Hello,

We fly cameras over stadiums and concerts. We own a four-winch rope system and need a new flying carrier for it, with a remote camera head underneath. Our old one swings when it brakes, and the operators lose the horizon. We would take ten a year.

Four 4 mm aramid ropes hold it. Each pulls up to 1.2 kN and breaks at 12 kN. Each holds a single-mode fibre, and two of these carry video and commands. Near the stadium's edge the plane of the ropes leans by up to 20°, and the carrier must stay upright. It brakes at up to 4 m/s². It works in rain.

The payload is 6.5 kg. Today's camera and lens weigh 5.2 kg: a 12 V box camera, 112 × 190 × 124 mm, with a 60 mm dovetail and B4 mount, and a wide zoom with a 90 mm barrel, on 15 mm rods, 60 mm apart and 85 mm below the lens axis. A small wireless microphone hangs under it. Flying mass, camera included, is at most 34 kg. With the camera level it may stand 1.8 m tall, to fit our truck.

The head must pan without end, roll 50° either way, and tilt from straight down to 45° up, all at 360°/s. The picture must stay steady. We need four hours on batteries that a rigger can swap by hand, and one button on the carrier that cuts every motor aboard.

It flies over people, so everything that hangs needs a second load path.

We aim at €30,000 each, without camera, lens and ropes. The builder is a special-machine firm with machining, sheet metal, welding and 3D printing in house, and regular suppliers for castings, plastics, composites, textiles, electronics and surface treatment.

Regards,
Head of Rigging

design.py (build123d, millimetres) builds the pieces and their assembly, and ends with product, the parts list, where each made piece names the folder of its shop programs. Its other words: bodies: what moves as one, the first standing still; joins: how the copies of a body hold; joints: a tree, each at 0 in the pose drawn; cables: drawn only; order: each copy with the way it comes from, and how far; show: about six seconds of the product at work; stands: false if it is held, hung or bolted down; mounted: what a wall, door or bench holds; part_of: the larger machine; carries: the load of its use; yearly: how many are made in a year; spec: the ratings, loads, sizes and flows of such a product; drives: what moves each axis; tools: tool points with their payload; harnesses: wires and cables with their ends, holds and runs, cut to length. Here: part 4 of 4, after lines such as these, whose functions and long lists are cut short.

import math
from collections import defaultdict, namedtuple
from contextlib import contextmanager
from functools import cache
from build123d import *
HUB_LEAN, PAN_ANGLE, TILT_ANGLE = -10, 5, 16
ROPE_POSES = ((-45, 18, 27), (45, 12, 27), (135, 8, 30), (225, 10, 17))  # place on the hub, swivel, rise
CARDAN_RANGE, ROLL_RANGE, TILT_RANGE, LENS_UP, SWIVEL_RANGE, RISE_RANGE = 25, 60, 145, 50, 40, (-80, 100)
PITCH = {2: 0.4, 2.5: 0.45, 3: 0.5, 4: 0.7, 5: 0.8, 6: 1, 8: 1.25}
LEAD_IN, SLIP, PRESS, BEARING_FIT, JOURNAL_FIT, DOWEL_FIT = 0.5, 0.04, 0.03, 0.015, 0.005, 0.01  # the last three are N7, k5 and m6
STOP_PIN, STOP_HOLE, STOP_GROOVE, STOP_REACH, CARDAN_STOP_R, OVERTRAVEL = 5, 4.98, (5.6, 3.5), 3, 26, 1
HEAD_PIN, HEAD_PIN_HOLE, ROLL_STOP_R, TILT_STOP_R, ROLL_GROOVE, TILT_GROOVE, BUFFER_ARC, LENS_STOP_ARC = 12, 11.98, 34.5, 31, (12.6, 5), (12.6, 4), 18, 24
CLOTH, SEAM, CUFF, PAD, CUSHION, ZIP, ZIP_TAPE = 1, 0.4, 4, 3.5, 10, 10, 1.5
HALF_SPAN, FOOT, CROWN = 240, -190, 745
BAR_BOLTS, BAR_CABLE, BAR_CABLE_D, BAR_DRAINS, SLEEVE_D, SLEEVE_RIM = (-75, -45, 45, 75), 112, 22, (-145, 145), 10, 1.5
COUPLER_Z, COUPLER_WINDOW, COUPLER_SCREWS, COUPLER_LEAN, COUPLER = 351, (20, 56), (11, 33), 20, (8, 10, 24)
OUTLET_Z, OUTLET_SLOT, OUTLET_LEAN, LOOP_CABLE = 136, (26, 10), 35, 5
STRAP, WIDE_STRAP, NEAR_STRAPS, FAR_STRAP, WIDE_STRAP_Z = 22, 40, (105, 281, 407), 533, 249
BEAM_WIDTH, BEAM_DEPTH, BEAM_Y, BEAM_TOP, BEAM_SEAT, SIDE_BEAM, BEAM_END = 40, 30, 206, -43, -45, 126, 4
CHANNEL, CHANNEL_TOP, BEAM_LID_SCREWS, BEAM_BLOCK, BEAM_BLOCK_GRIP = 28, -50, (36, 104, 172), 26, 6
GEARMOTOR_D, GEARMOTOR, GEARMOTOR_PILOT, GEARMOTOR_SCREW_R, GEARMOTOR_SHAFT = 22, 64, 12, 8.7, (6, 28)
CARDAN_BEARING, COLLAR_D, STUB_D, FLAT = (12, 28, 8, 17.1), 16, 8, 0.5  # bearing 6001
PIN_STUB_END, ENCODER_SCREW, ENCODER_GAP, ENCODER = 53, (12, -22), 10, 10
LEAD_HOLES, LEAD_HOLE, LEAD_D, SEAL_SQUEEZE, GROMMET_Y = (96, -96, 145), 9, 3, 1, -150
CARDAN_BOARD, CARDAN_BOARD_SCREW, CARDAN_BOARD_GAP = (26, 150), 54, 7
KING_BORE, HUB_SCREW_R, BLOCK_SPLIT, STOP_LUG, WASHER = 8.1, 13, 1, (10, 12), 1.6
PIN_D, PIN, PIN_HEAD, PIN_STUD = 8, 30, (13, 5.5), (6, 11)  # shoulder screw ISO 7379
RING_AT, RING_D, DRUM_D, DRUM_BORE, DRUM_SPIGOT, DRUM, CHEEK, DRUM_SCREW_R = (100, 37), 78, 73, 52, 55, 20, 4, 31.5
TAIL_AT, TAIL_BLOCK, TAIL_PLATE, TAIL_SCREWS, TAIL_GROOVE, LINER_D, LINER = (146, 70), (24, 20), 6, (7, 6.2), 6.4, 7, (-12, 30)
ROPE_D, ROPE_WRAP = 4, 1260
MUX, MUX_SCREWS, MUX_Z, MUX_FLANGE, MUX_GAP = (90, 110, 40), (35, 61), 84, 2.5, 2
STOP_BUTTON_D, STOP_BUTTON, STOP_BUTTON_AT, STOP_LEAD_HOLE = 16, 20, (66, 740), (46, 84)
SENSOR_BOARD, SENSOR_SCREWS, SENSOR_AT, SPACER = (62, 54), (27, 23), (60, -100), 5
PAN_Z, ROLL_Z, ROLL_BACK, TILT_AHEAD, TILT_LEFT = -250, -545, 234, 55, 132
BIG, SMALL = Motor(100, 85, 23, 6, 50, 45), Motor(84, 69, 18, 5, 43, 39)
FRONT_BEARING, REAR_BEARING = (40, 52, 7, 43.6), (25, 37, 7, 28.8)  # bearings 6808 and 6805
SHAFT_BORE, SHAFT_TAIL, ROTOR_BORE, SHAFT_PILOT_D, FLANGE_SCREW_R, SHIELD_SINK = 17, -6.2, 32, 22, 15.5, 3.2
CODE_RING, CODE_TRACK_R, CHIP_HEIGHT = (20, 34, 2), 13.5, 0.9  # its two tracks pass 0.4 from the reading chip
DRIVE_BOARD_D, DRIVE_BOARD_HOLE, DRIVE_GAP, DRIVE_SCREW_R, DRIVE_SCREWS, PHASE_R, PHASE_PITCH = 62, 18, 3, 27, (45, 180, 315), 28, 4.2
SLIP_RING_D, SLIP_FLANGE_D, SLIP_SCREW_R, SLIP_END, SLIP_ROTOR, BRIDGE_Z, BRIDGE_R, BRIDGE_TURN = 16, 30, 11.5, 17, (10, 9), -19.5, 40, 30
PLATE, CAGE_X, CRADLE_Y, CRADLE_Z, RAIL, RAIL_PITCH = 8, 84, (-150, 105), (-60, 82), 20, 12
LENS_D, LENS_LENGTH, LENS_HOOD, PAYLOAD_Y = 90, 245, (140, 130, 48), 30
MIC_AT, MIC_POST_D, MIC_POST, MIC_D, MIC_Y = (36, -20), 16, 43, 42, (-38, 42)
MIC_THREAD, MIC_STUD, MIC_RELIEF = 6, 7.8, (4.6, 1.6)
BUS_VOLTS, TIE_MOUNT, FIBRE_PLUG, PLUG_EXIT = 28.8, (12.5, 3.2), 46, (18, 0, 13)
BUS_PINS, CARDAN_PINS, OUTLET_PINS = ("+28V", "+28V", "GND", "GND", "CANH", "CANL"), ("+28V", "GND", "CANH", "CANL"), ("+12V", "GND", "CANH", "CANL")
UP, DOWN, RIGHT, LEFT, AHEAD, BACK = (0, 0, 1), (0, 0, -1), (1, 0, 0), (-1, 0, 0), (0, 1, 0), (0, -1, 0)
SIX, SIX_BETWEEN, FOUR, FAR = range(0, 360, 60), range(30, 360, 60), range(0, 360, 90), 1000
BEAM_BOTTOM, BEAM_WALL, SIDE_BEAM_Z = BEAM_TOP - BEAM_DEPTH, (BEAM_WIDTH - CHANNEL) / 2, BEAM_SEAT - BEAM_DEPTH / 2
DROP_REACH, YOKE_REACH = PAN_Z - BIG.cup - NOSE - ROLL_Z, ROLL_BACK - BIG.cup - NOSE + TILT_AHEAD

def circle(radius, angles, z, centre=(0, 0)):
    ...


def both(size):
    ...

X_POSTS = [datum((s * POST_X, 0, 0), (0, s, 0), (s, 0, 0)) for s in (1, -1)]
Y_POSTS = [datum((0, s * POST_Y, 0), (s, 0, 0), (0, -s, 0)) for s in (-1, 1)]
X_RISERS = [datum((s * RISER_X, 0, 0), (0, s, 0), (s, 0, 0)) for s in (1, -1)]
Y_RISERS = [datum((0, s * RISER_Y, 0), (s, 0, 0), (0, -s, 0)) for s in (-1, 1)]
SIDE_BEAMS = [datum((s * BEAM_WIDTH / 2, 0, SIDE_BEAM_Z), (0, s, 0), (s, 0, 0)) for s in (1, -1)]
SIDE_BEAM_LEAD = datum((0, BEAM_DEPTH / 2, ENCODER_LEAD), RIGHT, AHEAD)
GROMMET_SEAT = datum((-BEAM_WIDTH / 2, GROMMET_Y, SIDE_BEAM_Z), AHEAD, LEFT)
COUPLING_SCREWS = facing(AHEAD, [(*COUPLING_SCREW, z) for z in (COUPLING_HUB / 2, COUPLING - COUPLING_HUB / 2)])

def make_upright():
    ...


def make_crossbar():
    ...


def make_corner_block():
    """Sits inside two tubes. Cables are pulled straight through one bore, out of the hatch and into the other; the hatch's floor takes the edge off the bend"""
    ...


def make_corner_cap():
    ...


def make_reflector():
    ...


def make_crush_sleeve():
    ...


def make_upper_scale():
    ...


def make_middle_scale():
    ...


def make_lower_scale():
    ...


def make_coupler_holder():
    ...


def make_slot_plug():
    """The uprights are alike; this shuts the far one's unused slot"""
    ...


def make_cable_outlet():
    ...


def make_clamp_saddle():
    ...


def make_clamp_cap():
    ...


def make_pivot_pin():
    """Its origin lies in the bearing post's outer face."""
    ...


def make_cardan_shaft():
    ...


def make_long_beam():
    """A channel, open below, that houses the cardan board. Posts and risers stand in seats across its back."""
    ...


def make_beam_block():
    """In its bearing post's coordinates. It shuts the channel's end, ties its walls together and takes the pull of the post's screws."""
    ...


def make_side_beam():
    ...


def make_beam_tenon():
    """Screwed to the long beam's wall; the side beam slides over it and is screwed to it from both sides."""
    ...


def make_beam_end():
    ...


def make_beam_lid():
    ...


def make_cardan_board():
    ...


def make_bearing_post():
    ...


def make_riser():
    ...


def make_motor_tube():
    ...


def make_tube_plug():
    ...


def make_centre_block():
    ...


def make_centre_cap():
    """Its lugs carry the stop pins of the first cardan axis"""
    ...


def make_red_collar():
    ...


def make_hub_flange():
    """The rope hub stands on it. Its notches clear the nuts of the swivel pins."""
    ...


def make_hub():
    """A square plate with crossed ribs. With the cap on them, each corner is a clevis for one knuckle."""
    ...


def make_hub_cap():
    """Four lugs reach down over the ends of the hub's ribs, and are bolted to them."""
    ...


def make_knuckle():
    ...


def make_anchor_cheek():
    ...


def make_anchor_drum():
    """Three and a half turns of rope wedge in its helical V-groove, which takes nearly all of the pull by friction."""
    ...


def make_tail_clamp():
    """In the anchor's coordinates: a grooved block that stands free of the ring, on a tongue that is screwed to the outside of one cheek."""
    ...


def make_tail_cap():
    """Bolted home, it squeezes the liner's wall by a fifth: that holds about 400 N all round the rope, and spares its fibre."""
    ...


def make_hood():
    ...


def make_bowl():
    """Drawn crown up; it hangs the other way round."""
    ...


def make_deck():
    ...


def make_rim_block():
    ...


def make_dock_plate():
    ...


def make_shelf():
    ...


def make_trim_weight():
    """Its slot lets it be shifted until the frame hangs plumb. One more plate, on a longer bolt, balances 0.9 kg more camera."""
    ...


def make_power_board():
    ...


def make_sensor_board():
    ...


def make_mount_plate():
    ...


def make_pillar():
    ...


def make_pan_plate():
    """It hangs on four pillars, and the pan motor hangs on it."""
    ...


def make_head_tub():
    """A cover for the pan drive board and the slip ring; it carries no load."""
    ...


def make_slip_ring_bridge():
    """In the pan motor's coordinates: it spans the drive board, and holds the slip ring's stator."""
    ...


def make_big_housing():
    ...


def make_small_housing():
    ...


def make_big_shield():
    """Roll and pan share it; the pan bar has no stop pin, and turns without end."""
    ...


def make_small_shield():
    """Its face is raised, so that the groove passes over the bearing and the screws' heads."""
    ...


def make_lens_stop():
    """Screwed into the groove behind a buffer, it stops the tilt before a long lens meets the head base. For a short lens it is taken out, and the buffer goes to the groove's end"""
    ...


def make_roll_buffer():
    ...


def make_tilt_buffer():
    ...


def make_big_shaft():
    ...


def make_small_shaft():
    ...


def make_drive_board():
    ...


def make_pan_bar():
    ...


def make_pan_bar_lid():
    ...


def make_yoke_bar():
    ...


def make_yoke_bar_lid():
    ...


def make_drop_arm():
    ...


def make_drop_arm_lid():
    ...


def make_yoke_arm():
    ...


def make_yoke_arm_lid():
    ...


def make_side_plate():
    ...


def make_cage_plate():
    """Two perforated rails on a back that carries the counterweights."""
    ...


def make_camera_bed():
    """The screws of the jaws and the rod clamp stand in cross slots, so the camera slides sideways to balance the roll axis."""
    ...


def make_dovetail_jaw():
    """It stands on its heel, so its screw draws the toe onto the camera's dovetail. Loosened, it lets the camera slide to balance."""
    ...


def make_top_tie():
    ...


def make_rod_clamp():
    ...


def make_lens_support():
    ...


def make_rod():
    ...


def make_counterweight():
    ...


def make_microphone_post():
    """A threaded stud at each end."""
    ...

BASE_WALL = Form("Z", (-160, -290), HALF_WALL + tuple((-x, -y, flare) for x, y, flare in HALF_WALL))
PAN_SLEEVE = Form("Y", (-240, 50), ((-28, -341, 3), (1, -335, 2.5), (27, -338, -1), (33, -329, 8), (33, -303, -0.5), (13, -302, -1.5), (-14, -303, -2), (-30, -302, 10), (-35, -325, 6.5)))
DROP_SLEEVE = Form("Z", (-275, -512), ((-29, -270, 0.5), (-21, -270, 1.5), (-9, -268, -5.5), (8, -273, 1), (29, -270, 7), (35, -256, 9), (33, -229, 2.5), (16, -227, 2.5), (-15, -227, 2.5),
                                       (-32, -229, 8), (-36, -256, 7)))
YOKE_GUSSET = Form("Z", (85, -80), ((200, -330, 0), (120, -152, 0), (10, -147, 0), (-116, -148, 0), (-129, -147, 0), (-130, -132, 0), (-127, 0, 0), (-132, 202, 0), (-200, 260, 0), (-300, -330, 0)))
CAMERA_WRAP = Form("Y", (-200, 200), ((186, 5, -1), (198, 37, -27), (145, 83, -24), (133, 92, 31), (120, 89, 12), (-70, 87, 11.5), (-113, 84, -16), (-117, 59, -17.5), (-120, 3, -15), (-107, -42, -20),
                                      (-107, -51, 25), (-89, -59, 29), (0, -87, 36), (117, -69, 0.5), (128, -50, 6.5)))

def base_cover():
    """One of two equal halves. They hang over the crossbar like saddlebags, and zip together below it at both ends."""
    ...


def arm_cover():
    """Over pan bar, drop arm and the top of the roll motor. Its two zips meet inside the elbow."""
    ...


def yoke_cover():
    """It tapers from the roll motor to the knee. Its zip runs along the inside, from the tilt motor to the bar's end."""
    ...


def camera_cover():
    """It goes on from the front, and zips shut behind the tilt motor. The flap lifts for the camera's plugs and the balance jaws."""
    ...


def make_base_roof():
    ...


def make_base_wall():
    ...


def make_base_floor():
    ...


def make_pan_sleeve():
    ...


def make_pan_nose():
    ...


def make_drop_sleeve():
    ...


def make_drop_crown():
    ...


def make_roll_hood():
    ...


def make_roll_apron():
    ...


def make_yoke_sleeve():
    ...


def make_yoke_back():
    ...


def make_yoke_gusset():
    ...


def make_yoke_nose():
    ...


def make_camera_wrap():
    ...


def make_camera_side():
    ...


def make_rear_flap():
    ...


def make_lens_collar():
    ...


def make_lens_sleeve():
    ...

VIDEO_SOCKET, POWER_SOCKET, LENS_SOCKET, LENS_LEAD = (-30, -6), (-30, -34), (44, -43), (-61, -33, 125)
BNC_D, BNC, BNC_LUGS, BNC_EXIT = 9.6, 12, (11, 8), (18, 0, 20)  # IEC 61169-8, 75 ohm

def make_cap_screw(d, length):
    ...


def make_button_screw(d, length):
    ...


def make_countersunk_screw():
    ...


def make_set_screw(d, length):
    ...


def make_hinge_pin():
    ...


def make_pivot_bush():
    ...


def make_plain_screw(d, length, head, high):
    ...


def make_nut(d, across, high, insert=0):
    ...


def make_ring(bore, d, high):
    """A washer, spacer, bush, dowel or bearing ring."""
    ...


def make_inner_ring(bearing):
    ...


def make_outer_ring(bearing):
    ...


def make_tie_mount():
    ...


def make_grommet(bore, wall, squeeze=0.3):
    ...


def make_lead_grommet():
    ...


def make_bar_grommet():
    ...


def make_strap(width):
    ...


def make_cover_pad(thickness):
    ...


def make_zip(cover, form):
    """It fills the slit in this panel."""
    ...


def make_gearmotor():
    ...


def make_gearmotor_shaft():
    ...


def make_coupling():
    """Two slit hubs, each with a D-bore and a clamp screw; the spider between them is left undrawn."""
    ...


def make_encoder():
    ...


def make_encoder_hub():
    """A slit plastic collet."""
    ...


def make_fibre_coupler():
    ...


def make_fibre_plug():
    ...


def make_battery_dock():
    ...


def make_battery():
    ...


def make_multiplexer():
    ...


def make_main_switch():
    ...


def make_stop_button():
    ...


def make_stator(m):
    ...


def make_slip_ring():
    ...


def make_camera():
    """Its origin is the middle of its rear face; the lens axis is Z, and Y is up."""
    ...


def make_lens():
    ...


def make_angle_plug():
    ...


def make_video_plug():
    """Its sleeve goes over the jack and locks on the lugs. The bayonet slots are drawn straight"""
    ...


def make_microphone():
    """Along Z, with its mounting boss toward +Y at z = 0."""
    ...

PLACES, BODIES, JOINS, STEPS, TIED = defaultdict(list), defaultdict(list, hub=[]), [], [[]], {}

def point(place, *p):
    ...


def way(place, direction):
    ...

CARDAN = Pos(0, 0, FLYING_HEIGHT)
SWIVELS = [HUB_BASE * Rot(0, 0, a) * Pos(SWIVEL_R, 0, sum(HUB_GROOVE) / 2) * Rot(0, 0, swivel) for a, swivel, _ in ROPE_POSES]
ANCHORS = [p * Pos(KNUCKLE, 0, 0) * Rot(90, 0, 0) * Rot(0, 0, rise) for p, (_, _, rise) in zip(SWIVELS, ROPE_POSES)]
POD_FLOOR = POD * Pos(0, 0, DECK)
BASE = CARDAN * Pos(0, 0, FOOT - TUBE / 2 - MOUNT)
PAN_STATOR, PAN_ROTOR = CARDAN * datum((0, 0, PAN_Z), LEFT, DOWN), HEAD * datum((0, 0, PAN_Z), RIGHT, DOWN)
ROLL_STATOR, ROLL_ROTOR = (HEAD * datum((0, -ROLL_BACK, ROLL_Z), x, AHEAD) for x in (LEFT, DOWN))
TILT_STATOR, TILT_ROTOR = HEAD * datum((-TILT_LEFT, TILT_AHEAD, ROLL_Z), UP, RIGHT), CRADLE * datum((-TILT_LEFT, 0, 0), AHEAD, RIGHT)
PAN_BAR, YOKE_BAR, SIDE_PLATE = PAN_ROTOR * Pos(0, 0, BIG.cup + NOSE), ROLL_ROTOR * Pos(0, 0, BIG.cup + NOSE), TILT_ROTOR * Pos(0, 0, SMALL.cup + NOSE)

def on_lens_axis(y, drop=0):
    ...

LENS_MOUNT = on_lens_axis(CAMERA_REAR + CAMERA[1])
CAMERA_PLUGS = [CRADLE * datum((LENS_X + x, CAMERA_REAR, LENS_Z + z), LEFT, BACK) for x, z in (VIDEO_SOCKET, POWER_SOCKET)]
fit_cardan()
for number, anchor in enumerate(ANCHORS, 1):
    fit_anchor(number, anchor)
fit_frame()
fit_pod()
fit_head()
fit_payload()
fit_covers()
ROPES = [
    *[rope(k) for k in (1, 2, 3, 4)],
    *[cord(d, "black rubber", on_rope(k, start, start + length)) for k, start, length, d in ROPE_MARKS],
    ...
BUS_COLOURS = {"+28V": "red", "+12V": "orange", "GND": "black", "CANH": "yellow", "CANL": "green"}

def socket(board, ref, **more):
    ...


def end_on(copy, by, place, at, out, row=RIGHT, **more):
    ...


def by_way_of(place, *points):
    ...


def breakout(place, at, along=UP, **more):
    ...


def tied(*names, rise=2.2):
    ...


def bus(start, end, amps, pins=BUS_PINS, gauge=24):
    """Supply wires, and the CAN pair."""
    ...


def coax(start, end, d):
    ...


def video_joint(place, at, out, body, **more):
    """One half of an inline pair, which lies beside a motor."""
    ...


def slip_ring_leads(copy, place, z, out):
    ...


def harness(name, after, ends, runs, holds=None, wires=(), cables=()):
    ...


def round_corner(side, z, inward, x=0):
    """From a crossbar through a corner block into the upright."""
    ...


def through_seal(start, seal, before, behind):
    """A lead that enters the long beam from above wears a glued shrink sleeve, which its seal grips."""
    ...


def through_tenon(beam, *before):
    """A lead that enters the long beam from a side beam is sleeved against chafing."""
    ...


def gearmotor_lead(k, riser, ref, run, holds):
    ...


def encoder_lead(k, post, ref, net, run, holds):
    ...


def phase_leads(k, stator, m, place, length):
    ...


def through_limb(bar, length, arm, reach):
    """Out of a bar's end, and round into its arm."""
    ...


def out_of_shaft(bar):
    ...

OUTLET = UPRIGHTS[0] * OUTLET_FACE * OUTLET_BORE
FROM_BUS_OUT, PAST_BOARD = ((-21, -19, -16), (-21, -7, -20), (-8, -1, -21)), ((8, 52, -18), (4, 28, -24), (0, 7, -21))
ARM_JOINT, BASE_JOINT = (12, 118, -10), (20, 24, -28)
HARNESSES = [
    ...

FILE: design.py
    harness("Cardan cable", "Sensor board-1", {"power": socket("Power board-1", "J5", amps=8.5), "cardan": socket("Cardan board-1", "J5", out=way(CARDAN, BACK), amps=8.5, fitted_in_place=True)},
            [["power", 145, *by_way_of(POD_FLOOR, (-31, 92, 54), (-41, 68, 50), (-34, 52, 18)), "cardan far", 51, "cardan near", 920,
              *by_way_of(POD_FLOOR, (-30, -66, 16), (-16, -92, 22), (-3, -111, -2), (-3, -138, -28)), *round_corner(-1, CROWN, -1, -2), *by_way_of(CARDAN, (0, -248, COUPLER_Z), (4, -242, 190)), "outlet", 340,
              *by_way_of(CARDAN, (-75, -225, 45), (-115, -192, -18), (-108, -164, -52), (-70, -151, -60)), "grommet", 100, *by_way_of(CARDAN, (7, -133, -64), (-2, -107, -65)), "cardan"]],
            {**tied("cardan far", "cardan near", rise=LOOP_CABLE / 2 + 0.1), "outlet": breakout(OUTLET, (0, 0, 6), by="Cable outlet-1"), "grommet": breakout(CARDAN * GROMMET_SEAT, (0, 0, -3), DOWN, by="Grommet-1")},
            cables=[{"kind": "grey 4x0.14 twisted-pair robot cable with two thicker supply cores", "d": LOOP_CABLE, "from": "power", "to": "cardan",
                     "cores": [["CARDAN>+28V" if net == "+28V" else net, str(k), str(k), *((BUS_COLOURS[net], 0.05) if "CAN" in net else (f"{BUS_COLOURS[net]} 0.75 mm2", 3.6))] for k, net in enumerate(CARDAN_PINS, 1)]}]),
    harness("Trunk", "Mount plate-1",
            {"power": socket("Power board-1", "J4"), "mux": end_on("Multiplexer-1", "BNC", POD_FLOOR, (MUX[2] / 2, MUX[0] / 2, 75), AHEAD),
             "pan in": socket("Drive board-1", "J1", after="@head base"), "video": video_joint(PAN_STATOR, BASE_JOINT, AHEAD, "frame", mates="Slip ring coax.video", after="@head base")},
            [["power", 130, *by_way_of(POD_FLOOR, (-14, 100, 46), (2, 72, 36), (22, 62, 18)), "deck"], ["mux", 125, *by_way_of(POD_FLOOR, (26, 98, 60), (30, 82, 38), (27, 63, 18)), "deck"],
             {"via": ["deck", 1300, *by_way_of(POD_FLOOR, (4, 103, 3), (-2, 113, -8), (-3, 138, -28)), *round_corner(1, CROWN, -1, -2), *by_way_of(CARDAN, (0, 248, COUPLER_Z)), *round_corner(1, FOOT, 1)[::-1],
                      *by_way_of(BASE, (0, 132, 24), (-3, BAR_CABLE, 5), (-12, 96, -13)), "tub"], "cover": "braid"},
             ["tub", 45, "pan in"], ["tub", 36, "video"]],
            tied("deck", "tub", rise=3.3),
            [["HEAD>+28V" if net == "+28V" else net, *rest] for net, *rest in bus("power", "pan in", 6, gauge=20)], [coax("mux", "video", 1.4)]),
    harness("Slip ring lead", "@slip ring unit", {"pan out": socket("Drive board-1", "J2"), "ring": slip_ring_leads("Slip ring-1", PAN_STATOR, BRIDGE_Z - 2, DOWN)},
            [["pan out", 65, *by_way_of(PAN_STATOR, (-21, -23, -17), (-24, -15, -27), (-12, -4, -30.5)), "ring"]], wires=bus("pan out", "ring", 4.4, gauge=20)),
    harness("Slip ring coax", "@slip ring unit", {"ring": end_on("Slip ring-1", "lead", PAN_STATOR, (4, -6, BRIDGE_Z - 2), DOWN), "video": video_joint(PAN_STATOR, BASE_JOINT, BACK, "frame", mates="Trunk.video")},
            [["ring", 37, *by_way_of(PAN_STATOR, (11, -9, -30), (19, -2, -29)), "video"]], cables=[coax("ring", "video", 0.8)]),
    harness("Pan arm", "@roll motor",
            {"ring": slip_ring_leads("Slip ring rotor-1", PAN_ROTOR, SLIP_END + SLIP_ROTOR[1], UP), "roll in": socket("Drive board-2", "J1"), "video out": video_joint(ROLL_STATOR, ARM_JOINT, AHEAD, "pan arm", mates="Yoke.video in")},
            [["ring", 115, *out_of_shaft(PAN_BAR), "pan hub", 112, "pan end", 130, *through_limb(PAN_BAR, ROLL_BACK, ROLL_STATOR, DROP_REACH), "drop top", 92, "drop foot", 45, "roll in"], ["drop top", 45, "video out"]],
            tied("pan hub", "pan end", "drop top", "drop foot", rise=2.8), bus("ring", "roll in", 4.4, gauge=20), [coax("ring", "video out", 0.8)]),
    harness("Yoke", "Sensor board-2",  # its coax runs in one length from the roll motor to the camera
            {"roll out": socket("Drive board-2", "J2"), "video in": video_joint(ROLL_STATOR, ARM_JOINT, BACK, "pan arm", mates="Pan arm.video out"), "tilt in": socket("Drive board-3", "J1"), "tilt out": socket("Drive board-3", "J2"),
             "sensor": socket("Sensor board-2", "J1"), "camera": end_on("Camera-1", "BNC", CAMERA_PLUGS[0], BNC_EXIT, RIGHT, AHEAD, drawn="Video plug-1", after="Video plug-1")},
            [["video in", 120, *by_way_of(ROLL_STATOR, *PAST_BOARD), "roll axis"], ["roll out", 60, *by_way_of(ROLL_STATOR, *FROM_BUS_OUT), "roll axis"],
             ["roll axis", 160, *out_of_shaft(YOKE_BAR), "yoke hub"], {"via": ["yoke hub", 211, *through_limb(YOKE_BAR, TILT_LEFT, TILT_STATOR, YOKE_REACH), "yoke end"], "cover": "tape"}, ["yoke end", 45, "tilt in"],
             ["yoke end", 100, *by_way_of(TILT_STATOR, *PAST_BOARD), "tilt axis"], ["tilt out", 60, *by_way_of(TILT_STATOR, *FROM_BUS_OUT), "tilt axis"],
             ["tilt axis", 210, *by_way_of(SIDE_PLATE, (0, 0, -20), (1, -1, 4), (-6, 16, 27), (-24, 54, 28), (-54, 70, 18)), "cradle"],
             ["cradle", 45, point(SIDE_PLATE, -98, 56, 17), "sensor"], ["cradle", 145, *by_way_of(SIDE_PLATE, (-136, 56, 18), (-161, 16, 28)), "camera"]],
            {**tied("yoke hub", "yoke end", rise=2.8), **tied("cradle", rise=2.5), "roll axis": breakout(ROLL_STATOR, (0, 0, -8)), "tilt axis": breakout(TILT_STATOR, (0, 0, -8))},
            bus("roll out", "tilt in", 2.8, gauge=20) + bus("tilt out", "sensor", 1.2, gauge=22), [coax("video in", "camera", 0.8)]),
    harness("Lens lead", "Lens-1",
            {"servos": end_on("Lens-1", "lead", LENS_MOUNT, LENS_LEAD, BACK), "camera": end_on("Camera-1", "push-pull 12", LENS_MOUNT, (-LENS_SOCKET[0], LENS_SOCKET[1], -8), UP)},
            [["servos", 120, *by_way_of(LENS_MOUNT, (-58, -54, 108), (-50, -50, 65)), "camera"]], cables=[{"kind": "12-pin B4 lens cable", "d": 4, "from": "servos", "to": "camera", "amps": 0.7}]),
    harness("Camera lead", TIED["weight"][0], {"sensor": socket("Sensor board-2", "J2"), "camera": end_on("Camera-1", "push-pull 4", CAMERA_PLUGS[1], PLUG_EXIT, RIGHT, AHEAD, drawn="Angle plug-1", after="Angle plug-1")},
            [{"via": ["sensor", 55, *by_way_of(SIDE_PLATE, (-102, 16, 24)), "weight", 65, *by_way_of(SIDE_PLATE, (-150, -24, 36)), "camera"], "cover": "twisted"}],
            tied("weight", rise=1.6), bus("sensor", "camera", 2.5, OUTLET_PINS)),
    *[gearmotor_lead(k, riser, ref, *through_seal("tape", seal, [46, point(CARDAN * riser, 0, -26, 29)], [30])) for k, riser, ref, seal in zip((1, 2), Y_RISERS, ("J2", "J4"), (2, 1))],
    *[gearmotor_lead(k, riser, ref, through_tenon(beam, "tape", 235, *by_way_of(CARDAN * riser, (0, -21, 31), (0, -42, 45), (0, -58, 39), (0, -60, 24), (0, -60, -4))), {})
      for k, riser, beam, ref in zip((3, 4), X_RISERS, SIDE_BEAMS, ("J1", "J3"))],
    encoder_lead(1, Y_POSTS[1], "J7", "ANGLE2", *through_seal("encoder", 3, [44, point(CARDAN, 0, 148, -31)], [85, *by_way_of(CARDAN, (3, 130, -63), (8, 102, -66))])),
    encoder_lead(2, X_POSTS[0], "J6", "ANGLE1", through_tenon(SIDE_BEAMS[0], "encoder", 140, *by_way_of(CARDAN * SIDE_BEAMS[0] * SIDE_BEAM_LEAD, (0, 0, 8), (0, 0, -8))), {}),
    phase_leads(1, "Big stator-1", BIG, PAN_STATOR, 15),
    phase_leads(2, "Big stator-2", BIG, ROLL_STATOR, 15),
    phase_leads(3, "Small stator-1", SMALL, TILT_STATOR, 16),
]


def copies(name, piece):
    return [place * piece for place in PLACES[name]]


if __name__ == "__main__":
    assembly = Compound(children=[
        *copies("Upright", make_upright()),  # Upright
        *copies("Crossbar", make_crossbar()),  # Crossbar
        *copies("Motor tube", make_motor_tube()),  # Motor tube
        *copies("Rod", make_rod()),  # Rod
        *copies("Corner block", make_corner_block()),  # Corner block
        *copies("Crush sleeve", make_crush_sleeve()),  # Crush sleeve
        *copies("Clamp saddle", make_clamp_saddle()),  # Clamp saddle
        *copies("Clamp cap", make_clamp_cap()),  # Clamp cap
        *copies("Bearing post", make_bearing_post()),  # Bearing post
        *copies("Riser", make_riser()),  # Riser
        *copies("Tail clamp", make_tail_clamp()),  # Tail clamp
        *copies("Rim block", make_rim_block()),  # Rim block
        *copies("Head tub", make_head_tub()),  # Head tub
        *copies("Mount plate", make_mount_plate()),  # Mount plate
        *copies("Pillar", make_pillar()),  # Pillar
        *copies("Pan plate", make_pan_plate()),  # Pan plate
        *copies("Big housing", make_big_housing()),  # Big housing
        *copies("Small housing", make_small_housing()),  # Small housing
        *copies("Big shield", make_big_shield()),  # Big shield
        *copies("Small shield", make_small_shield()),  # Small shield
        *copies("Lens stop", make_lens_stop()),  # Lens stop
        *copies("Roll buffer", make_roll_buffer()),  # Roll buffer
        *copies("Tilt buffer", make_tilt_buffer()),  # Tilt buffer
        *copies("Pan bar", make_pan_bar()),  # Pan bar
        *copies("Yoke bar", make_yoke_bar()),  # Yoke bar
        *copies("Drop arm", make_drop_arm()),  # Drop arm
        *copies("Yoke arm", make_yoke_arm()),  # Yoke arm
        *copies("Side plate", make_side_plate()),  # Side plate
        *copies("Cage plate", make_cage_plate()),  # Cage plate
        *copies("Camera bed", make_camera_bed()),  # Camera bed
        *copies("Dovetail jaw", make_dovetail_jaw()),  # Dovetail jaw
        *copies("Top tie", make_top_tie()),  # Top tie
        *copies("Rod clamp", make_rod_clamp()),  # Rod clamp
        *copies("Lens support", make_lens_support()),  # Lens support
        *copies("Microphone post", make_microphone_post()),  # Microphone post
        *copies("Centre block", make_centre_block()),  # Centre block
        *copies("Centre cap", make_centre_cap()),  # Centre cap
        *copies("Long beam", make_long_beam()),  # Long beam
        *copies("Beam block", make_beam_block()),  # Beam block
        *copies("Side beam", make_side_beam()),  # Side beam
        *copies("Beam tenon", make_beam_tenon()),  # Beam tenon
        *copies("Beam end", make_beam_end()),  # Beam end
        *copies("Hub", make_hub()),  # Hub
        *copies("Hub flange", make_hub_flange()),  # Hub flange
        *copies("Hub cap", make_hub_cap()),  # Hub cap
        *copies("Knuckle", make_knuckle()),  # Knuckle
        *copies("Anchor cheek", make_anchor_cheek()),  # Anchor cheek
        *copies("Anchor drum", make_anchor_drum()),  # Anchor drum
        *copies("Tail cap", make_tail_cap()),  # Tail cap
        *copies("Big shaft", make_big_shaft()),  # Big shaft
        *copies("Small shaft", make_small_shaft()),  # Small shaft
        *copies("Beam lid", make_beam_lid()),  # Beam lid
        *copies("Deck", make_deck()),  # Deck
        *copies("Dock plate", make_dock_plate()),  # Dock plate
        *copies("Shelf", make_shelf()),  # Shelf
        *copies("Pan bar lid", make_pan_bar_lid()),  # Pan bar lid
        *copies("Yoke bar lid", make_yoke_bar_lid()),  # Yoke bar lid
        *copies("Drop arm lid", make_drop_arm_lid()),  # Drop arm lid
        *copies("Yoke arm lid", make_yoke_arm_lid()),  # Yoke arm lid
        *copies("Red collar", make_red_collar()),  # Red collar
        *copies("Pivot pin", make_pivot_pin()),  # Pivot pin
        *copies("Cardan shaft", make_cardan_shaft()),  # Cardan shaft
        *copies("Trim weight", make_trim_weight()),  # Trim weight
        *copies("Counterweight", make_counterweight()),  # Counterweight
        *copies("Corner cap", make_corner_cap()),  # Corner cap
        *copies("Coupler holder", make_coupler_holder()),  # Coupler holder
        *copies("Cable outlet", make_cable_outlet()),  # Cable outlet
        *copies("Slot plug", make_slot_plug()),  # Slot plug
        *copies("Tube plug", make_tube_plug()),  # Tube plug
        *copies("Slip ring bridge", make_slip_ring_bridge()),  # Slip ring bridge
        *copies("Hood", make_hood()),  # Hood
        *copies("Bowl", make_bowl()),  # Bowl
        *copies("Upper scale", make_upper_scale()),  # Upper scale
        *copies("Middle scale", make_middle_scale()),  # Middle scale
        *copies("Lower scale", make_lower_scale()),  # Lower scale
        *copies("Reflector", make_reflector()),  # Reflector
        *copies("Power board", make_power_board()),  # Power board
        *copies("Sensor board", make_sensor_board()),  # Sensor board
        *copies("Cardan board", make_cardan_board()),  # Cardan board
        *copies("Drive board", make_drive_board()),  # Drive board
        *copies("Base roof", make_base_roof()),  # Base roof
        *copies("Base wall", make_base_wall()),  # Base wall
        *copies("Base floor", make_base_floor()),  # Base floor
        *copies("Pan sleeve", make_pan_sleeve()),  # Pan sleeve
        *copies("Pan nose", make_pan_nose()),  # Pan nose
        *copies("Drop sleeve", make_drop_sleeve()),  # Drop sleeve
        *copies("Drop crown", make_drop_crown()),  # Drop crown
        *copies("Roll hood", make_roll_hood()),  # Roll hood
        *copies("Roll apron", make_roll_apron()),  # Roll apron
        *copies("Yoke sleeve", make_yoke_sleeve()),  # Yoke sleeve
        *copies("Yoke back", make_yoke_back()),  # Yoke back
        *copies("Yoke gusset", make_yoke_gusset()),  # Yoke gusset
        *copies("Yoke nose", make_yoke_nose()),  # Yoke nose
        *copies("Camera wrap", make_camera_wrap()),  # Camera wrap
        *copies("Camera side", make_camera_side()),  # Camera side
        *copies("Rear flap", make_rear_flap()),  # Rear flap
        *copies("Lens collar", make_lens_collar()),  # Lens collar
        *copies("Lens sleeve", make_lens_sleeve()),  # Lens sleeve
        *copies("Gearmotor", make_gearmotor()),  # Gearmotor
        *copies("Gearmotor shaft", make_gearmotor_shaft()),  # Gearmotor shaft
        *copies("Coupling", make_coupling()),  # Coupling
        *copies("Hinge pin", make_hinge_pin()),  # Hinge pin
        *copies("Pivot bush", make_pivot_bush()),  # Pivot bush
        *copies("Rope liner", make_ring(ROPE_D, LINER_D, LINER[1] - LINER[0])),  # Rope liner
        *copies("Encoder", make_encoder()),  # Encoder
        *copies("Encoder hub", make_encoder_hub()),  # Encoder hub
        *copies("Cardan bearing outer", make_outer_ring(CARDAN_BEARING)),  # Cardan bearing outer
        *copies("Cardan bearing inner", make_inner_ring(CARDAN_BEARING)),  # Cardan bearing inner
        *copies("Rear bearing outer", make_outer_ring(REAR_BEARING)),  # Rear bearing outer
        *copies("Rear bearing inner", make_inner_ring(REAR_BEARING)),  # Rear bearing inner
        *copies("Front bearing outer", make_outer_ring(FRONT_BEARING)),  # Front bearing outer
        *copies("Front bearing inner", make_inner_ring(FRONT_BEARING)),  # Front bearing inner
        *copies("Wave spring", make_ring(25.2, 28.6, 1)),  # Wave spring
        *copies("Big stator", make_stator(BIG)),  # Big stator
        *copies("Big rotor", make_ring(ROTOR_BORE, BIG.rotor, BIG.stack)),  # Big rotor
        *copies("Small stator", make_stator(SMALL)),  # Small stator
        *copies("Small rotor", make_ring(ROTOR_BORE, SMALL.rotor, SMALL.stack)),  # Small rotor
        *copies("Encoder magnet", make_ring(*CODE_RING)),  # Encoder magnet
        *copies("Slip ring", make_slip_ring()),  # Slip ring
        *copies("Slip ring rotor", make_ring(0, SLIP_ROTOR[0], SLIP_END + SLIP_ROTOR[1])),  # Slip ring rotor
        *copies("Drive bush", make_ring(SLIP_ROTOR[0] - 0.3, SHAFT_BORE + 0.4, SLIP_ROTOR[1] - 1)),  # Drive bush
        *copies("Battery dock", make_battery_dock()),  # Battery dock
        *copies("Battery", make_battery()),  # Battery
        *copies("Multiplexer", make_multiplexer()),  # Multiplexer
        *copies("Main switch", make_main_switch()),  # Main switch
        *copies("Stop button", make_stop_button()),  # Stop button
        *copies("Stop button nut", make_nut(STOP_BUTTON_D, 19, 3)),  # Stop button nut
        *copies("Fibre coupler", make_fibre_coupler()),  # Fibre coupler
        *copies("Fibre plug", make_fibre_plug()),  # Fibre plug
        *copies("Camera", make_camera()),  # Camera
        *copies("Lens", make_lens()),  # Lens
        *copies("Video plug", make_video_plug()),  # Video plug
        *copies("Angle plug", make_angle_plug()),  # Angle plug
        *copies("Microphone", make_microphone()),  # Microphone
        *copies("Strap", make_strap(STRAP)),  # Strap
        *copies("Wide strap", make_strap(WIDE_STRAP)),  # Wide strap
        *copies("Tie mount", make_tie_mount()),  # Tie mount

        *copies("Cover cushion", make_cover_pad(CUSHION)),  # Cover cushion
        *copies("Cover pad", make_cover_pad(PAD)),  # Cover pad
        *copies("Base zip", make_zip(base_cover(), BASE_WALL)),  # Base zip
        *copies("Pan zip", make_zip(arm_cover(), PAN_SLEEVE)),  # Pan zip
        *copies("Drop zip", make_zip(arm_cover(), DROP_SLEEVE)),  # Drop zip
        *copies("Yoke zip", make_zip(yoke_cover(), YOKE_GUSSET)),  # Yoke zip
        *copies("Camera zip", make_zip(camera_cover(), CAMERA_WRAP)),  # Camera zip
        *copies("Lead grommet", make_lead_grommet()),  # Lead grommet
        *copies("Lead seal", make_grommet(LEAD_D, BEAM_TOP - CHANNEL_TOP, SEAL_SQUEEZE)),  # Lead seal
        *copies("Grommet", make_grommet(LOOP_CABLE, BEAM_WALL)),  # Grommet
        *copies("Bar grommet", make_bar_grommet()),  # Bar grommet
        *copies("King bolt", make_cap_screw(8, 110)),  # King bolt
        *copies("Trim bolt", make_cap_screw(8, 25)),  # Trim bolt
        *copies("Countersunk screw M4x10", make_countersunk_screw()),  # Countersunk screw M4x10
        *copies("Tapping screw", make_plain_screw(2.2, 6.5, 4, 1.6)),  # Tapping screw
        *copies("Thumb screw", make_plain_screw(4, 10, 16, 3.5)),  # Thumb screw
        *copies("Locknut M12", make_nut(12, 18, 6)),  # Locknut M12
        *copies("Locknut M8", make_nut(8, 13, 6.8, 2.4)),  # Locknut M8
        *copies("Locknut M6", make_nut(6, 10, 5.2, 1.8)),  # Locknut M6
        *copies("Locknut M3", make_nut(3, 5.5, 2.4, 1.6)),  # Locknut M3
        *copies("Washer M8", make_ring(8.4, 16, WASHER)),  # Washer M8
        *copies("Washer M6", make_ring(6.4, 12, WASHER)),  # Washer M6
        *copies("Stop pin 5x14", make_ring(0, STOP_PIN + DOWEL_FIT, 14)),  # Stop pin 5x14
        *copies("Stop pin 5x16", make_ring(0, STOP_PIN + DOWEL_FIT, 16)),  # Stop pin 5x16
        *copies("Stop pin 12x16", make_ring(0, HEAD_PIN + DOWEL_FIT, 16)),  # Stop pin 12x16
        *copies("Dowel 4x30", make_ring(0, 4, 30)),  # Dowel 4x30
        *copies("Dowel 3x10", make_ring(0, 3, 10)),  # Dowel 3x10
        *copies("Spacer 2.5x3", make_ring(2.7, 5, DRIVE_GAP)),  # Spacer 2.5x3
        *copies("Spacer 3x2", make_ring(3.2, 6, MUX_GAP)),  # Spacer 3x2
        *copies("Spacer 3x5", make_ring(3.2, 6, SPACER)),  # Spacer 3x5
        *copies("Spacer 3x7", make_ring(3.2, 6, CARDAN_BOARD_GAP)),  # Spacer 3x7
        *copies("Spacer 3x10", make_ring(3.2, 6, ENCODER_GAP)),  # Spacer 3x10
        *copies("Cap screw M2x4", make_cap_screw(2, 4)),  # Cap screw M2x4
        *copies("Cap screw M2.5x8", make_cap_screw(2.5, 8)),  # Cap screw M2.5x8
        *copies("Cap screw M2.5x10", make_cap_screw(2.5, 10)),  # Cap screw M2.5x10
        *copies("Cap screw M3x10", make_cap_screw(3, 10)),  # Cap screw M3x10
        *copies("Cap screw M3x12", make_cap_screw(3, 12)),  # Cap screw M3x12
        *copies("Cap screw M3x14", make_cap_screw(3, 14)),  # Cap screw M3x14
        *copies("Cap screw M3x16", make_cap_screw(3, 16)),  # Cap screw M3x16
        *copies("Cap screw M3x18", make_cap_screw(3, 18)),  # Cap screw M3x18
        *copies("Cap screw M3x25", make_cap_screw(3, 25)),  # Cap screw M3x25
        *copies("Cap screw M4x10", make_cap_screw(4, 10)),  # Cap screw M4x10
        *copies("Cap screw M4x14", make_cap_screw(4, 14)),  # Cap screw M4x14
        *copies("Cap screw M4x16", make_cap_screw(4, 16)),  # Cap screw M4x16
        *copies("Cap screw M4x25", make_cap_screw(4, 25)),  # Cap screw M4x25
        *copies("Cap screw M5x14", make_cap_screw(5, 14)),  # Cap screw M5x14
        *copies("Cap screw M5x16", make_cap_screw(5, 16)),  # Cap screw M5x16
        *copies("Cap screw M5x20", make_cap_screw(5, 20)),  # Cap screw M5x20
        *copies("Cap screw M5x40", make_cap_screw(5, 40)),  # Cap screw M5x40
        *copies("Cap screw M6x65", make_cap_screw(6, 65)),  # Cap screw M6x65
        *copies("Button screw M3x6", make_button_screw(3, 6)),  # Button screw M3x6
        *copies("Black screw M3x6", make_button_screw(3, 6)),  # Black screw M3x6
        *copies("Button screw M3x8", make_button_screw(3, 8)),  # Button screw M3x8
        *copies("Button screw M3x10", make_button_screw(3, 10)),  # Button screw M3x10
        *copies("Button screw M4x6", make_button_screw(4, 6)),  # Button screw M4x6
        *copies("Button screw M4x10", make_button_screw(4, 10)),  # Button screw M4x10
        *copies("Button screw M4x16", make_button_screw(4, 16)),  # Button screw M4x16
        *copies("Button screw M5x10", make_button_screw(5, 10)),  # Button screw M5x10
        *copies("Button screw M5x40", make_button_screw(5, 40)),  # Button screw M5x40
        *copies("Button screw M6x16", make_button_screw(6, 16)),  # Button screw M6x16
        *copies("Button screw M6x55", make_button_screw(6, 55)),  # Button screw M6x55
        *copies("Set screw M4x6", make_set_screw(4, 6)),  # Set screw M4x6
        *copies("Set screw M5x12", make_set_screw(5, 12)),  # Set screw M5x12
    ])


def thread(d, start, end, pitch=None, male=False):
    return {"male": male, "d": d, "pitch": pitch or PITCH[d], "from": list(start), "to": list(end)}


def standard(name):
    return {"bought": name, "finish": "stainless steel"}


def unit(name, finish, grams, **more):
    return {"bought": name, "finish": finish, "grams": grams, **more}


def hinge(name, on, moves, place, axis, ends=None, posed=0, **more):
    travel = {"range": [end - posed for end in ends]} if ends else {}
    return {"name": name, "type": "hinge", "on": on, "moves": moves, "at": point(place, 0, 0, 0), "axis": way(place, axis), **travel, **more}


BLACK = "#17171a paint"
MACHINED, STRONG = {"material": "aluminium 6061-T6", "finish": "black anodised"}, {"material": "aluminium 7075-T6", "finish": "black anodised"}
SHEET, EXTRUDED = {"material": "aluminium 5052-H32", "finish": "black anodised"}, {"material": "aluminium 6063-T6", "finish": "black anodised"}
RED_ANODISED, BRIGHT = {"material": "aluminium 6061-T6", "finish": "red anodised"}, {"material": "aluminium 7075-T6", "finish": "aluminium"}
STAINLESS, STEEL = {"material": "stainless steel 303", "finish": "stainless steel"}, {"material": "mild steel S235", "finish": "zinc steel"}
BRASS, CIRCUIT = {"material": "brass C360", "finish": "brass"}, {"material": "FR4", "finish": "green plastic"}
PRINTED, FORMED = {"material": "PA12", "finish": "black plastic"}, {"material": "ASA", "finish": "black plastic"}
WHITE_FILM, AMBER_FILM = {"material": "PET", "finish": "white plastic"}, {"material": "PET", "finish": "#9a6f55 plastic"}
FABRIC, URETHANE = {"material": "fabric", "finish": "#1d2224 fabric"}, {"material": "TPU", "finish": "black rubber"}
CARDAN_MOTOR = "coreless DC gear motor 22 mm, 24 V 14 W, planetary gearbox 186:1, 2.6 N m rated, 5.3 N m peak"
CARDAN_ENCODER = "absolute through-shaft encoder, 14 bit, PWM output, 3.3 V, clamp collet 8"
BIG_MOTOR = "frameless brushless torque motor 85 x 23, 28 V, 1.1 N m/A, 1.8 N m rated, 5.5 N m peak"
SMALL_MOTOR = "frameless brushless torque motor 69 x 18, 28 V, 0.7 N m/A, 1.1 N m rated, 3.5 N m peak"
PAN_SLIP_RING = "capsule slip ring 16 mm, four 6 A circuits, two signal circuits and one 75 ohm SDI channel"
PIECES = {
    "Upright": {"folder": "upright", **EXTRUDED},
    "Crossbar": {"folder": "crossbar", **EXTRUDED},
    "Motor tube": {"folder": "motor_tube", **EXTRUDED},
    "Rod": {"folder": "rod", **EXTRUDED},
    "Corner block": {"folder": "corner_block", **MACHINED},
    "Crush sleeve": {"folder": "crush_sleeve", **MACHINED},
    "Clamp saddle": {"folder": "clamp_saddle", **MACHINED},
    "Clamp cap": {"folder": "clamp_cap", **MACHINED},
    "Bearing post": {"folder": "bearing_post", **MACHINED},
    "Riser": {"folder": "riser", **MACHINED},
    "Tail clamp": {"folder": "tail_clamp", **MACHINED},
    "Rim block": {"folder": "rim_block", **MACHINED},
    "Head tub": {"folder": "head_tub", **FORMED},
    "Mount plate": {"folder": "mount_plate", **MACHINED},
    "Pillar": {"folder": "pillar", **MACHINED},
    "Pan plate": {"folder": "pan_plate", **MACHINED},
    "Big housing": {"folder": "big_housing", **MACHINED},
    "Small housing": {"folder": "small_housing", **MACHINED},
    "Big shield": {"folder": "big_shield", **MACHINED},
    "Small shield": {"folder": "small_shield", **MACHINED},
    "Lens stop": {"folder": "lens_stop", **MACHINED},
    "Roll buffer": {"folder": "roll_buffer", **URETHANE},
    "Tilt buffer": {"folder": "tilt_buffer", **URETHANE},
    "Pan bar": {"folder": "pan_bar", **MACHINED},
    "Yoke bar": {"folder": "yoke_bar", **MACHINED},
    "Drop arm": {"folder": "drop_arm", **MACHINED},
    "Yoke arm": {"folder": "yoke_arm", **MACHINED},
    "Side plate": {"folder": "side_plate", **MACHINED},
    "Cage plate": {"folder": "cage_plate", **MACHINED},
    "Camera bed": {"folder": "camera_bed", **MACHINED, "threads": [thread(MIC_THREAD, (*MIC_AT, 0), (*MIC_AT, PLATE))]},
    "Dovetail jaw": {"folder": "dovetail_jaw", **MACHINED},
    "Top tie": {"folder": "top_tie", **MACHINED},
    "Rod clamp": {"folder": "rod_clamp", **MACHINED},
    "Lens support": {"folder": "lens_support", **MACHINED},
    "Microphone post": {"folder": "microphone_post", **MACHINED, "threads": [thread(MIC_THREAD, (0, 0, s * (MIC_POST / 2 + MIC_RELIEF[1])), (0, 0, s * (MIC_POST / 2 + MIC_STUD)), male=True) for s in (1, -1)]},
    "Centre block": {"folder": "centre_block", **BRIGHT},
    "Centre cap": {"folder": "centre_cap", **STRONG},
    "Long beam": {"folder": "long_beam", **MACHINED},
    "Beam block": {"folder": "beam_block", **MACHINED},
    "Side beam": {"folder": "side_beam", **EXTRUDED},
    "Beam tenon": {"folder": "beam_tenon", **MACHINED},
    "Beam end": {"folder": "beam_end", **MACHINED},
    "Hub": {"folder": "hub", **STRONG},
    "Hub flange": {"folder": "hub_flange", **STRONG},
    "Hub cap": {"folder": "hub_cap", **STRONG},
    "Knuckle": {"folder": "knuckle", **STRONG},
    "Anchor cheek": {"folder": "anchor_cheek", **STRONG},
    "Anchor drum": {"folder": "anchor_drum", **STRONG},
    "Tail cap": {"folder": "tail_cap", **STRONG},
    "Big shaft": {"folder": "big_shaft", **STRONG},
    "Small shaft": {"folder": "small_shaft", **STRONG},
    "Beam lid": {"folder": "beam_lid", **SHEET},
    "Deck": {"folder": "deck", **SHEET},
    "Dock plate": {"folder": "dock_plate", **SHEET},
    "Shelf": {"folder": "shelf", **SHEET},
    "Pan bar lid": {"folder": "pan_bar_lid", **SHEET},
    "Yoke bar lid": {"folder": "yoke_bar_lid", **SHEET},
    "Drop arm lid": {"folder": "drop_arm_lid", **SHEET},
    "Yoke arm lid": {"folder": "yoke_arm_lid", **SHEET},
    "Red collar": {"folder": "red_collar", **RED_ANODISED},
    "Pivot pin": {"folder": "pivot_pin", **STAINLESS},
    "Cardan shaft": {"folder": "cardan_shaft", **STAINLESS},
    "Trim weight": {"folder": "trim_weight", **STEEL},
    "Counterweight": {"folder": "counterweight", **BRASS},
    "Corner cap": {"folder": "corner_cap", **PRINTED},
    "Coupler holder": {"folder": "coupler_holder", **PRINTED},
    "Cable outlet": {"folder": "cable_outlet", **PRINTED},
    "Slot plug": {"folder": "slot_plug", **PRINTED},
    "Tube plug": {"folder": "tube_plug", **PRINTED},
    "Slip ring bridge": {"folder": "slip_ring_bridge", **PRINTED},
    "Hood": {"folder": "hood", **FORMED},
    "Bowl": {"folder": "bowl", **FORMED},
    "Upper scale": {"folder": "upper_scale", **WHITE_FILM},
    "Middle scale": {"folder": "middle_scale", **WHITE_FILM},
    "Lower scale": {"folder": "lower_scale", **WHITE_FILM},
    "Reflector": {"folder": "reflector", **AMBER_FILM},
    "Power board": {"folder": "power_board", **CIRCUIT},
    "Sensor board": {"folder": "sensor_board", **CIRCUIT},
    "Cardan board": {"folder": "cardan_board", **CIRCUIT},
    "Drive board": {"folder": "drive_board", **CIRCUIT},
    "Base roof": {"folder": "base_roof", **FABRIC},
    "Base wall": {"folder": "base_wall", **FABRIC},
    "Base floor": {"folder": "base_floor", **FABRIC},
    "Pan sleeve": {"folder": "pan_sleeve", **FABRIC},
    "Pan nose": {"folder": "pan_nose", **FABRIC},
    "Drop sleeve": {"folder": "drop_sleeve", **FABRIC},
    "Drop crown": {"folder": "drop_crown", **FABRIC},
    "Roll hood": {"folder": "roll_hood", **FABRIC},
    "Roll apron": {"folder": "roll_apron", **FABRIC},
    "Yoke sleeve": {"folder": "yoke_sleeve", **FABRIC},
    "Yoke back": {"folder": "yoke_back", **FABRIC},
    "Yoke gusset": {"folder": "yoke_gusset", **FABRIC},
    "Yoke nose": {"folder": "yoke_nose", **FABRIC},
    "Camera wrap": {"folder": "camera_wrap", **FABRIC},
    "Camera side": {"folder": "camera_side", **FABRIC},
    "Rear flap": {"folder": "rear_flap", **FABRIC},
    "Lens collar": {"folder": "lens_collar", **FABRIC},
    "Lens sleeve": {"folder": "lens_sleeve", **FABRIC},
    "Gearmotor": unit(CARDAN_MOTOR, "steel", 135, threads=[thread(2.5, p, (*p[:2], 5)) for p in circle(GEARMOTOR_SCREW_R, SIX, 0)]),
    "Gearmotor shaft": unit(CARDAN_MOTOR, "steel", 10),
    "Coupling": unit("backlash-free jaw coupling 34 x 35, clamp hubs with D-bores 8 and 6, 12.5 N m rated, 25 N m peak", BLACK, 70, threads=[thread(4, point(p, 0, 0, -4.5), point(p, 0, 0, -15)) for p in COUPLING_SCREWS]),
    "Hinge pin": unit("hardened stainless shoulder screw ISO 7379 8 x 30, M6", "stainless steel", 19, material="stainless steel 420", threads=[thread(PIN_STUD[0], (0, 0, -PIN), (0, 0, -PIN - PIN_STUD[1]), male=True)]),
    "Pivot bush": unit("PTFE-lined bronze flange bush 8 x 10 x 7.5, dry, 140 MPa swinging", "bronze", 2.2),
    "Rope liner": unit("EPDM rubber sleeve 7 x 4 x 46, 70 Shore", "black rubber", 1.4, material="rubber"),
    "Encoder": unit(CARDAN_ENCODER, "black plastic", 14),
    "Encoder hub": unit(CARDAN_ENCODER, "grey plastic", 2),
    "Cardan bearing outer": unit("sealed stainless ball bearing 6001-2RS C3, 12 x 28 x 8", "stainless steel", 15),
    "Cardan bearing inner": unit("sealed stainless ball bearing 6001-2RS C3, 12 x 28 x 8", "stainless steel", 7),
    "Rear bearing outer": standard("BEARING 6805"),
    "Rear bearing inner": standard("BEARING 6805"),
    "Front bearing outer": unit("sealed ball bearing 6808-2RS C3, 40 x 52 x 7", "steel", 21),
    "Front bearing inner": unit("sealed ball bearing 6808-2RS C3, 40 x 52 x 7", "steel", 12),
    "Wave spring": unit("bearing preload wave spring 28.6 x 25.2, free height 2.5, 60 N", "steel", 1, flexible=True),
    "Big stator": unit(BIG_MOTOR, "copper", 440),
    "Big rotor": unit(BIG_MOTOR, "steel", 160),
    "Small stator": unit(SMALL_MOTOR, "copper", 260),
    "Small rotor": unit(SMALL_MOTOR, "steel", 80),
    "Encoder magnet": unit("axial nonius code ring 34 x 20 x 2 on a steel carrier, 32 and 31 pole pairs", "steel", 7),
    "Slip ring": unit(PAN_SLIP_RING, "black plastic", 22),
    "Slip ring rotor": unit(PAN_SLIP_RING, "brass", 8),
    "Drive bush": unit("rubber bush 17 x 10 x 8", "black rubber", 1.5, material="rubber"),
    "Battery dock": unit("high-load battery mounting plate with latch and leads, 14.4 V 20 A", "dark grey plastic", 140),
    "Battery": unit("lithium-ion battery pack 14.4 V 294 Wh with protection and thermistor", "dark grey plastic", 1600),
    "Multiplexer": unit("fibre multiplexer for SDI video and CAN, two LC ports, 12 V 10 W", "aluminium", 450),
    "Main switch": {"bought": "SWITCH rocker"},
    "Stop button": unit("latching emergency stop switch 16 mm, IP65, break contact 36 V 1 A", "red plastic", 14, threads=[thread(STOP_BUTTON_D, (0, 0, 0), (0, 0, -9), 1, male=True)]),
    "Stop button nut": unit("panel nut M16 x 1", "black plastic", 1, threads=[thread(STOP_BUTTON_D, (0, 0, 0), (0, 0, 3), 1)]),
    "Fibre coupler": unit("single-mode LC coupler with pigtail", "#1c86d8 plastic", 3),
    "Fibre plug": unit("LC fibre plug with boot", "white plastic", 2),
    "Camera": unit("2/3-inch 4K box camera with B4 mount and dovetail base, 12 V 24 W", "dark grey paint", 3200, prop=True),
    "Lens": unit("wide broadcast zoom lens 4.3 mm with hood, B4 bayonet clamp", "black paint", 2000, prop=True),
    "Video plug": unit("right-angle BNC plug, 75 ohm, bayonet clamp", "chrome", 16),
    "Angle plug": unit("right-angle push-pull plug, 4 poles, keyed", "chrome", 14),
    "Microphone": unit("wireless microphone in windshield, 42 x 80", "black plastic", 150, threads=[thread(MIC_THREAD, (0, MIC_D / 2 + 1, 0), (0, MIC_D / 2 - 9, 0))]),
    "Strap": unit("hook-and-loop strap 22 wide", "#26272a fabric", 3, material="fabric"),
    "Wide strap": unit("hook-and-loop strap 40 wide", "#26272a fabric", 5, material="fabric"),
    "Tie mount": unit("self-adhesive cable tie mount 12.5 x 12.5", "black plastic", 0.3),
    "Cover cushion": unit("self-adhesive foam pad with hook-and-loop face 24 x 10 x 10", "black foam", 1, material="foam"),
    "Cover pad": unit("self-adhesive hook-and-loop pad 24 x 10", "black fabric", 1, material="fabric"),
    "Base zip": unit("water-repellent coil zip, 80 long", "black fabric", 2, material="fabric"),
    "Pan zip": unit("water-repellent coil zip, 260 long", "black fabric", 5, material="fabric"),
    "Drop zip": unit("water-repellent coil zip, 140 long", "black fabric", 3, material="fabric"),
    "Yoke zip": unit("water-repellent coil zip, 320 long", "black fabric", 6, material="fabric"),
    "Camera zip": unit("water-repellent coil zip, 130 long", "black fabric", 2, material="fabric"),
    "Lead grommet": unit("push-in rubber grommet, bore 6, 9 mm hole", "black rubber", 0.2, material="rubber"),
    "Lead seal": unit("sealing rubber grommet for a 3 mm lead, 9 mm hole, IP67", "black rubber", 0.7, material="rubber"),
    "Grommet": unit("rubber grommet for 5 mm cable, 9 mm hole", "black rubber", 1, material="rubber"),
    "Bar grommet": unit("open rubber grommet, bore 18, 22 mm hole", "black rubber", 1, material="rubber"),
    "King bolt": standard("ISO4762 M8x110"),
    "Trim bolt": standard("ISO4762 M8x25"),
    "Countersunk screw M4x10": standard("ISO10642 M4x10"),
    "Tapping screw": standard("TAPPING 2.2x6.5"),
    "Thumb screw": unit("black stainless knurled thumb screw DIN 653 M4x10 with locking patch", "blackened steel", 6, material="stainless steel 304", threads=[thread(4, (0, 0, 0), (0, 0, -10), male=True)]),
    "Locknut M12": standard("ISO4035 M12x1"),
    "Locknut M8": standard("ISO7040 M8"),
    "Locknut M6": standard("ISO7040 M6"),
    "Locknut M3": standard("ISO10511 M3"),
    "Washer M8": standard("ISO7089 M8"),
    "Washer M6": standard("ISO7089 M6"),
    "Stop pin 5x14": unit("hardened stainless dowel pin ISO 8734 5 m6 x 14", "stainless steel", 2.1),
    "Stop pin 5x16": unit("hardened stainless dowel pin ISO 8734 5 m6 x 16", "stainless steel", 2.4),
    "Stop pin 12x16": unit("stainless dowel pin DIN 7 12 m6 x 16", "stainless steel", 14),
    "Dowel 4x30": standard("ISO2338 4x30"),
    "Dowel 3x10": standard("ISO2338 3x10"),
    "Spacer 2.5x3": unit("aluminium spacer 5 x 2.7 x 3", "aluminium", 0.1),
    "Spacer 3x2": unit("aluminium spacer 6 x 3.2 x 2", "aluminium", 0.1),
    "Spacer 3x5": unit("nylon spacer 6 x 3.2 x 5", "white plastic", 0.1),
    "Spacer 3x7": unit("nylon spacer 6 x 3.2 x 7", "white plastic", 0.2),
    "Spacer 3x10": unit("aluminium spacer 6 x 3.2 x 10", "aluminium", 0.5),
    "Cap screw M2x4": standard("ISO4762 M2x4"),
    "Cap screw M2.5x8": standard("ISO4762 M2.5x8"),
    "Cap screw M2.5x10": standard("ISO4762 M2.5x10"),
    "Cap screw M3x10": standard("ISO4762 M3x10"),
    "Cap screw M3x12": standard("ISO4762 M3x12"),
    "Cap screw M3x14": standard("ISO4762 M3x14"),
    "Cap screw M3x16": standard("ISO4762 M3x16"),
    "Cap screw M3x18": standard("ISO4762 M3x18"),
    "Cap screw M3x25": standard("ISO4762 M3x25"),
    "Cap screw M4x10": standard("ISO4762 M4x10"),
    "Cap screw M4x14": standard("ISO4762 M4x14"),
    "Cap screw M4x16": standard("ISO4762 M4x16"),
    "Cap screw M4x25": standard("ISO4762 M4x25"),
    "Cap screw M5x14": standard("ISO4762 M5x14"),
    "Cap screw M5x16": standard("ISO4762 M5x16"),
    "Cap screw M5x20": standard("ISO4762 M5x20"),
    "Cap screw M5x40": standard("ISO4762 M5x40"),
    "Cap screw M6x65": standard("ISO4762 M6x65"),
    "Button screw M3x6": standard("ISO7380 M3x6"),
    "Black screw M3x6": standard("ISO7380 M3x6") | {"finish": "blackened steel"},
    "Button screw M3x8": standard("ISO7380 M3x8"),
    "Button screw M3x10": standard("ISO7380 M3x10"),
    "Button screw M4x6": standard("ISO7380 M4x6"),
    "Button screw M4x10": standard("ISO7380 M4x10"),
    "Button screw M4x16": standard("ISO7380 M4x16"),
    "Button screw M5x10": standard("ISO7380 M5x10"),
    "Button screw M5x40": standard("ISO7380 M5x40"),
    "Button screw M6x16": standard("ISO7380 M6x16"),
    "Button screw M6x55": standard("ISO7380 M6x55"),
    "Set screw M4x6": standard("ISO4026 M4x6"),
    "Set screw M5x12": standard("ISO4026 M5x12"),
}

product = {
    "name": "Four-rope stadium camera dolly",
    "yearly": 10,
    "part_of": "four-winch cable camera system",
    "stands": False,
    "mounted": ["Hub-1"],
    "pieces": PIECES,
    "bodies": dict(BODIES),
    "joins": JOINS,
    "joints": [
        hinge("cardan 1", "hub", "cross", CARDAN, RIGHT, both(2 * CARDAN_RANGE), -HUB_LEAN),
        hinge("cardan 2", "cross", "frame", CARDAN, AHEAD, both(2 * CARDAN_RANGE)),
        hinge("pan", "frame", "pan arm", PAN_STATOR, DOWN),
        hinge("roll", "pan arm", "yoke", ROLL_STATOR, UP, both(2 * ROLL_RANGE)),
        # The bare head tilts 145 degrees each way. This long lens would meet the head base 56 degrees above level, so the lens stop is fitted.
        hinge("tilt", "yoke", "cradle", TILT_STATOR, UP, (-TILT_RANGE, LENS_UP), TILT_ANGLE),
        # Each anchor follows its rope on two bushed pins. It can swing until it lies on the hub or the cross; flying asks for less.
        *[hinge(f"swivel {k + 1}", "hub", f"knuckle {k + 1}", SWIVELS[k], UP, both(2 * SWIVEL_RANGE), swivel, holds_by="load") for k, (_, swivel, _) in enumerate(ROPE_POSES)],
        # The hinge pin's nut is set to a drag of 0.4 N m: a taut rope doesn't feel it, and a slack anchor doesn't drop on the cardan
        *[hinge(f"rise {k + 1}", f"knuckle {k + 1}", f"anchor {k + 1}", ANCHORS[k], UP, RISE_RANGE, rise, holds_by=[f"Pivot bush-{4 * k + 2}", f"Anchor cheek-{2 * k + 1}"]) for k, (_, _, rise) in enumerate(ROPE_POSES)],
    ],
    "drives": [
        # Each cardan axis has two gearmotors, one at each end: the first is named, and the ratings are those of the pair
        {"joint": "cardan 1", "by": ["Gearmotor-3", "Gearmotor shaft-3"], "rated": 5.2, "peak": 10.6, "speed": 300},
        {"joint": "cardan 2", "by": ["Gearmotor-1", "Gearmotor shaft-1"], "rated": 5.2, "peak": 10.6, "speed": 300},
        {"joint": "pan", "by": ["Big stator-1", "Big rotor-1"], "rated": 1.8, "peak": 5.5, "speed": 360},
        {"joint": "roll", "by": ["Big stator-2", "Big rotor-2"], "rated": 1.8, "peak": 5.5, "speed": 360},
        {"joint": "tilt", "by": ["Small stator-1", "Small rotor-1"], "rated": 1.1, "peak": 3.5, "speed": 360},
    ],
    "tools": [{"on": "Camera bed-1", "at": point(on_lens_axis(PAYLOAD_Y), 0, 0, 0), "payload_kg": 6.5}],  # at the centre of mass of camera and lens, which are 5.2 kg of it
    # Supply: two 14.4 V packs in series feed the power board through a 16 A fuse. The main switch gives the pod rail; that, through the stop button on the bowl (Stop lead), pulls the relay
    #   that feeds head and cardan. All fuses are time-lag and in holders: every drive at its rated torque takes 10 A, and all at their peak 23 A, which the controllers allow for a second.
    # Head rail, 28.8 V, 10 A (16 A peak): Trunk to the pan drive board and slip ring; Pan arm and Yoke harnesses on to the roll and tilt drive boards and the cradle's sensor board.
    #   Each drive board has an 8 A bridge for its motor's 5 A (Phase leads), and reads the code ring on the shaft. Its relay shorts the windings when the rail falls below 15 V.
    # Cardan rail, 28.8 V, 6.3 A: Cardan cable to the cardan board, with a bridge limited to 1.6 A for each gearmotor (Gearmotor leads) and 3.3 V for two encoders (Encoder leads).
    # Pod rail, 28.8 V, 2 A: Pod bus to the pod's sensor board. Both sensor boards carry a gyro and give 12 V, 3 A: to the multiplexer, and to the camera, which feeds and commands the lens (Lens lead).
    # Commands come by CAN from the multiplexer, which has them from the fibres of ropes 3 and 4; video goes back by coax through the slip ring.
    "cables": ROPES,
    "harnesses": HARNESSES,
    "order": STEPS[0],  # the ropes come last, on site, where the tail caps are opened for them
    "show": [
        {"move": {"pan": -100, "tilt": -45}, "seconds": 1.5},
        {"move": {"pan": -200, "tilt": -100, "cardan 1": -12, "cardan 2": 10}, "seconds": 1.5},
        {"move": {"pan": -290, "tilt": -20, "roll": 35, "cardan 1": 6, "cardan 2": -16}, "seconds": 1.5},
        {"move": {"pan": -340, "tilt": 10, "roll": -30, "cardan 1": 0, "cardan 2": 0}, "seconds": 1},
        {"move": {"pan": -360, "tilt": 0, "roll": 0}, "seconds": 1},
    ],
    "carries": [{"on": ["Camera bed-1"], "newtons": 64}],
    "spec": {"size": [400, None, 1645], "grams": 34000, "volts": BUS_VOLTS, "watts": 110, "run_hours": 4,
             "loads": [{"on": f"Anchor drum-{k}", "newtons": 1200, "way": way(place, RIGHT), "at": point(place, RING_AT[0], 0, 0)} for k, place in enumerate(ANCHORS, 1)]},
}
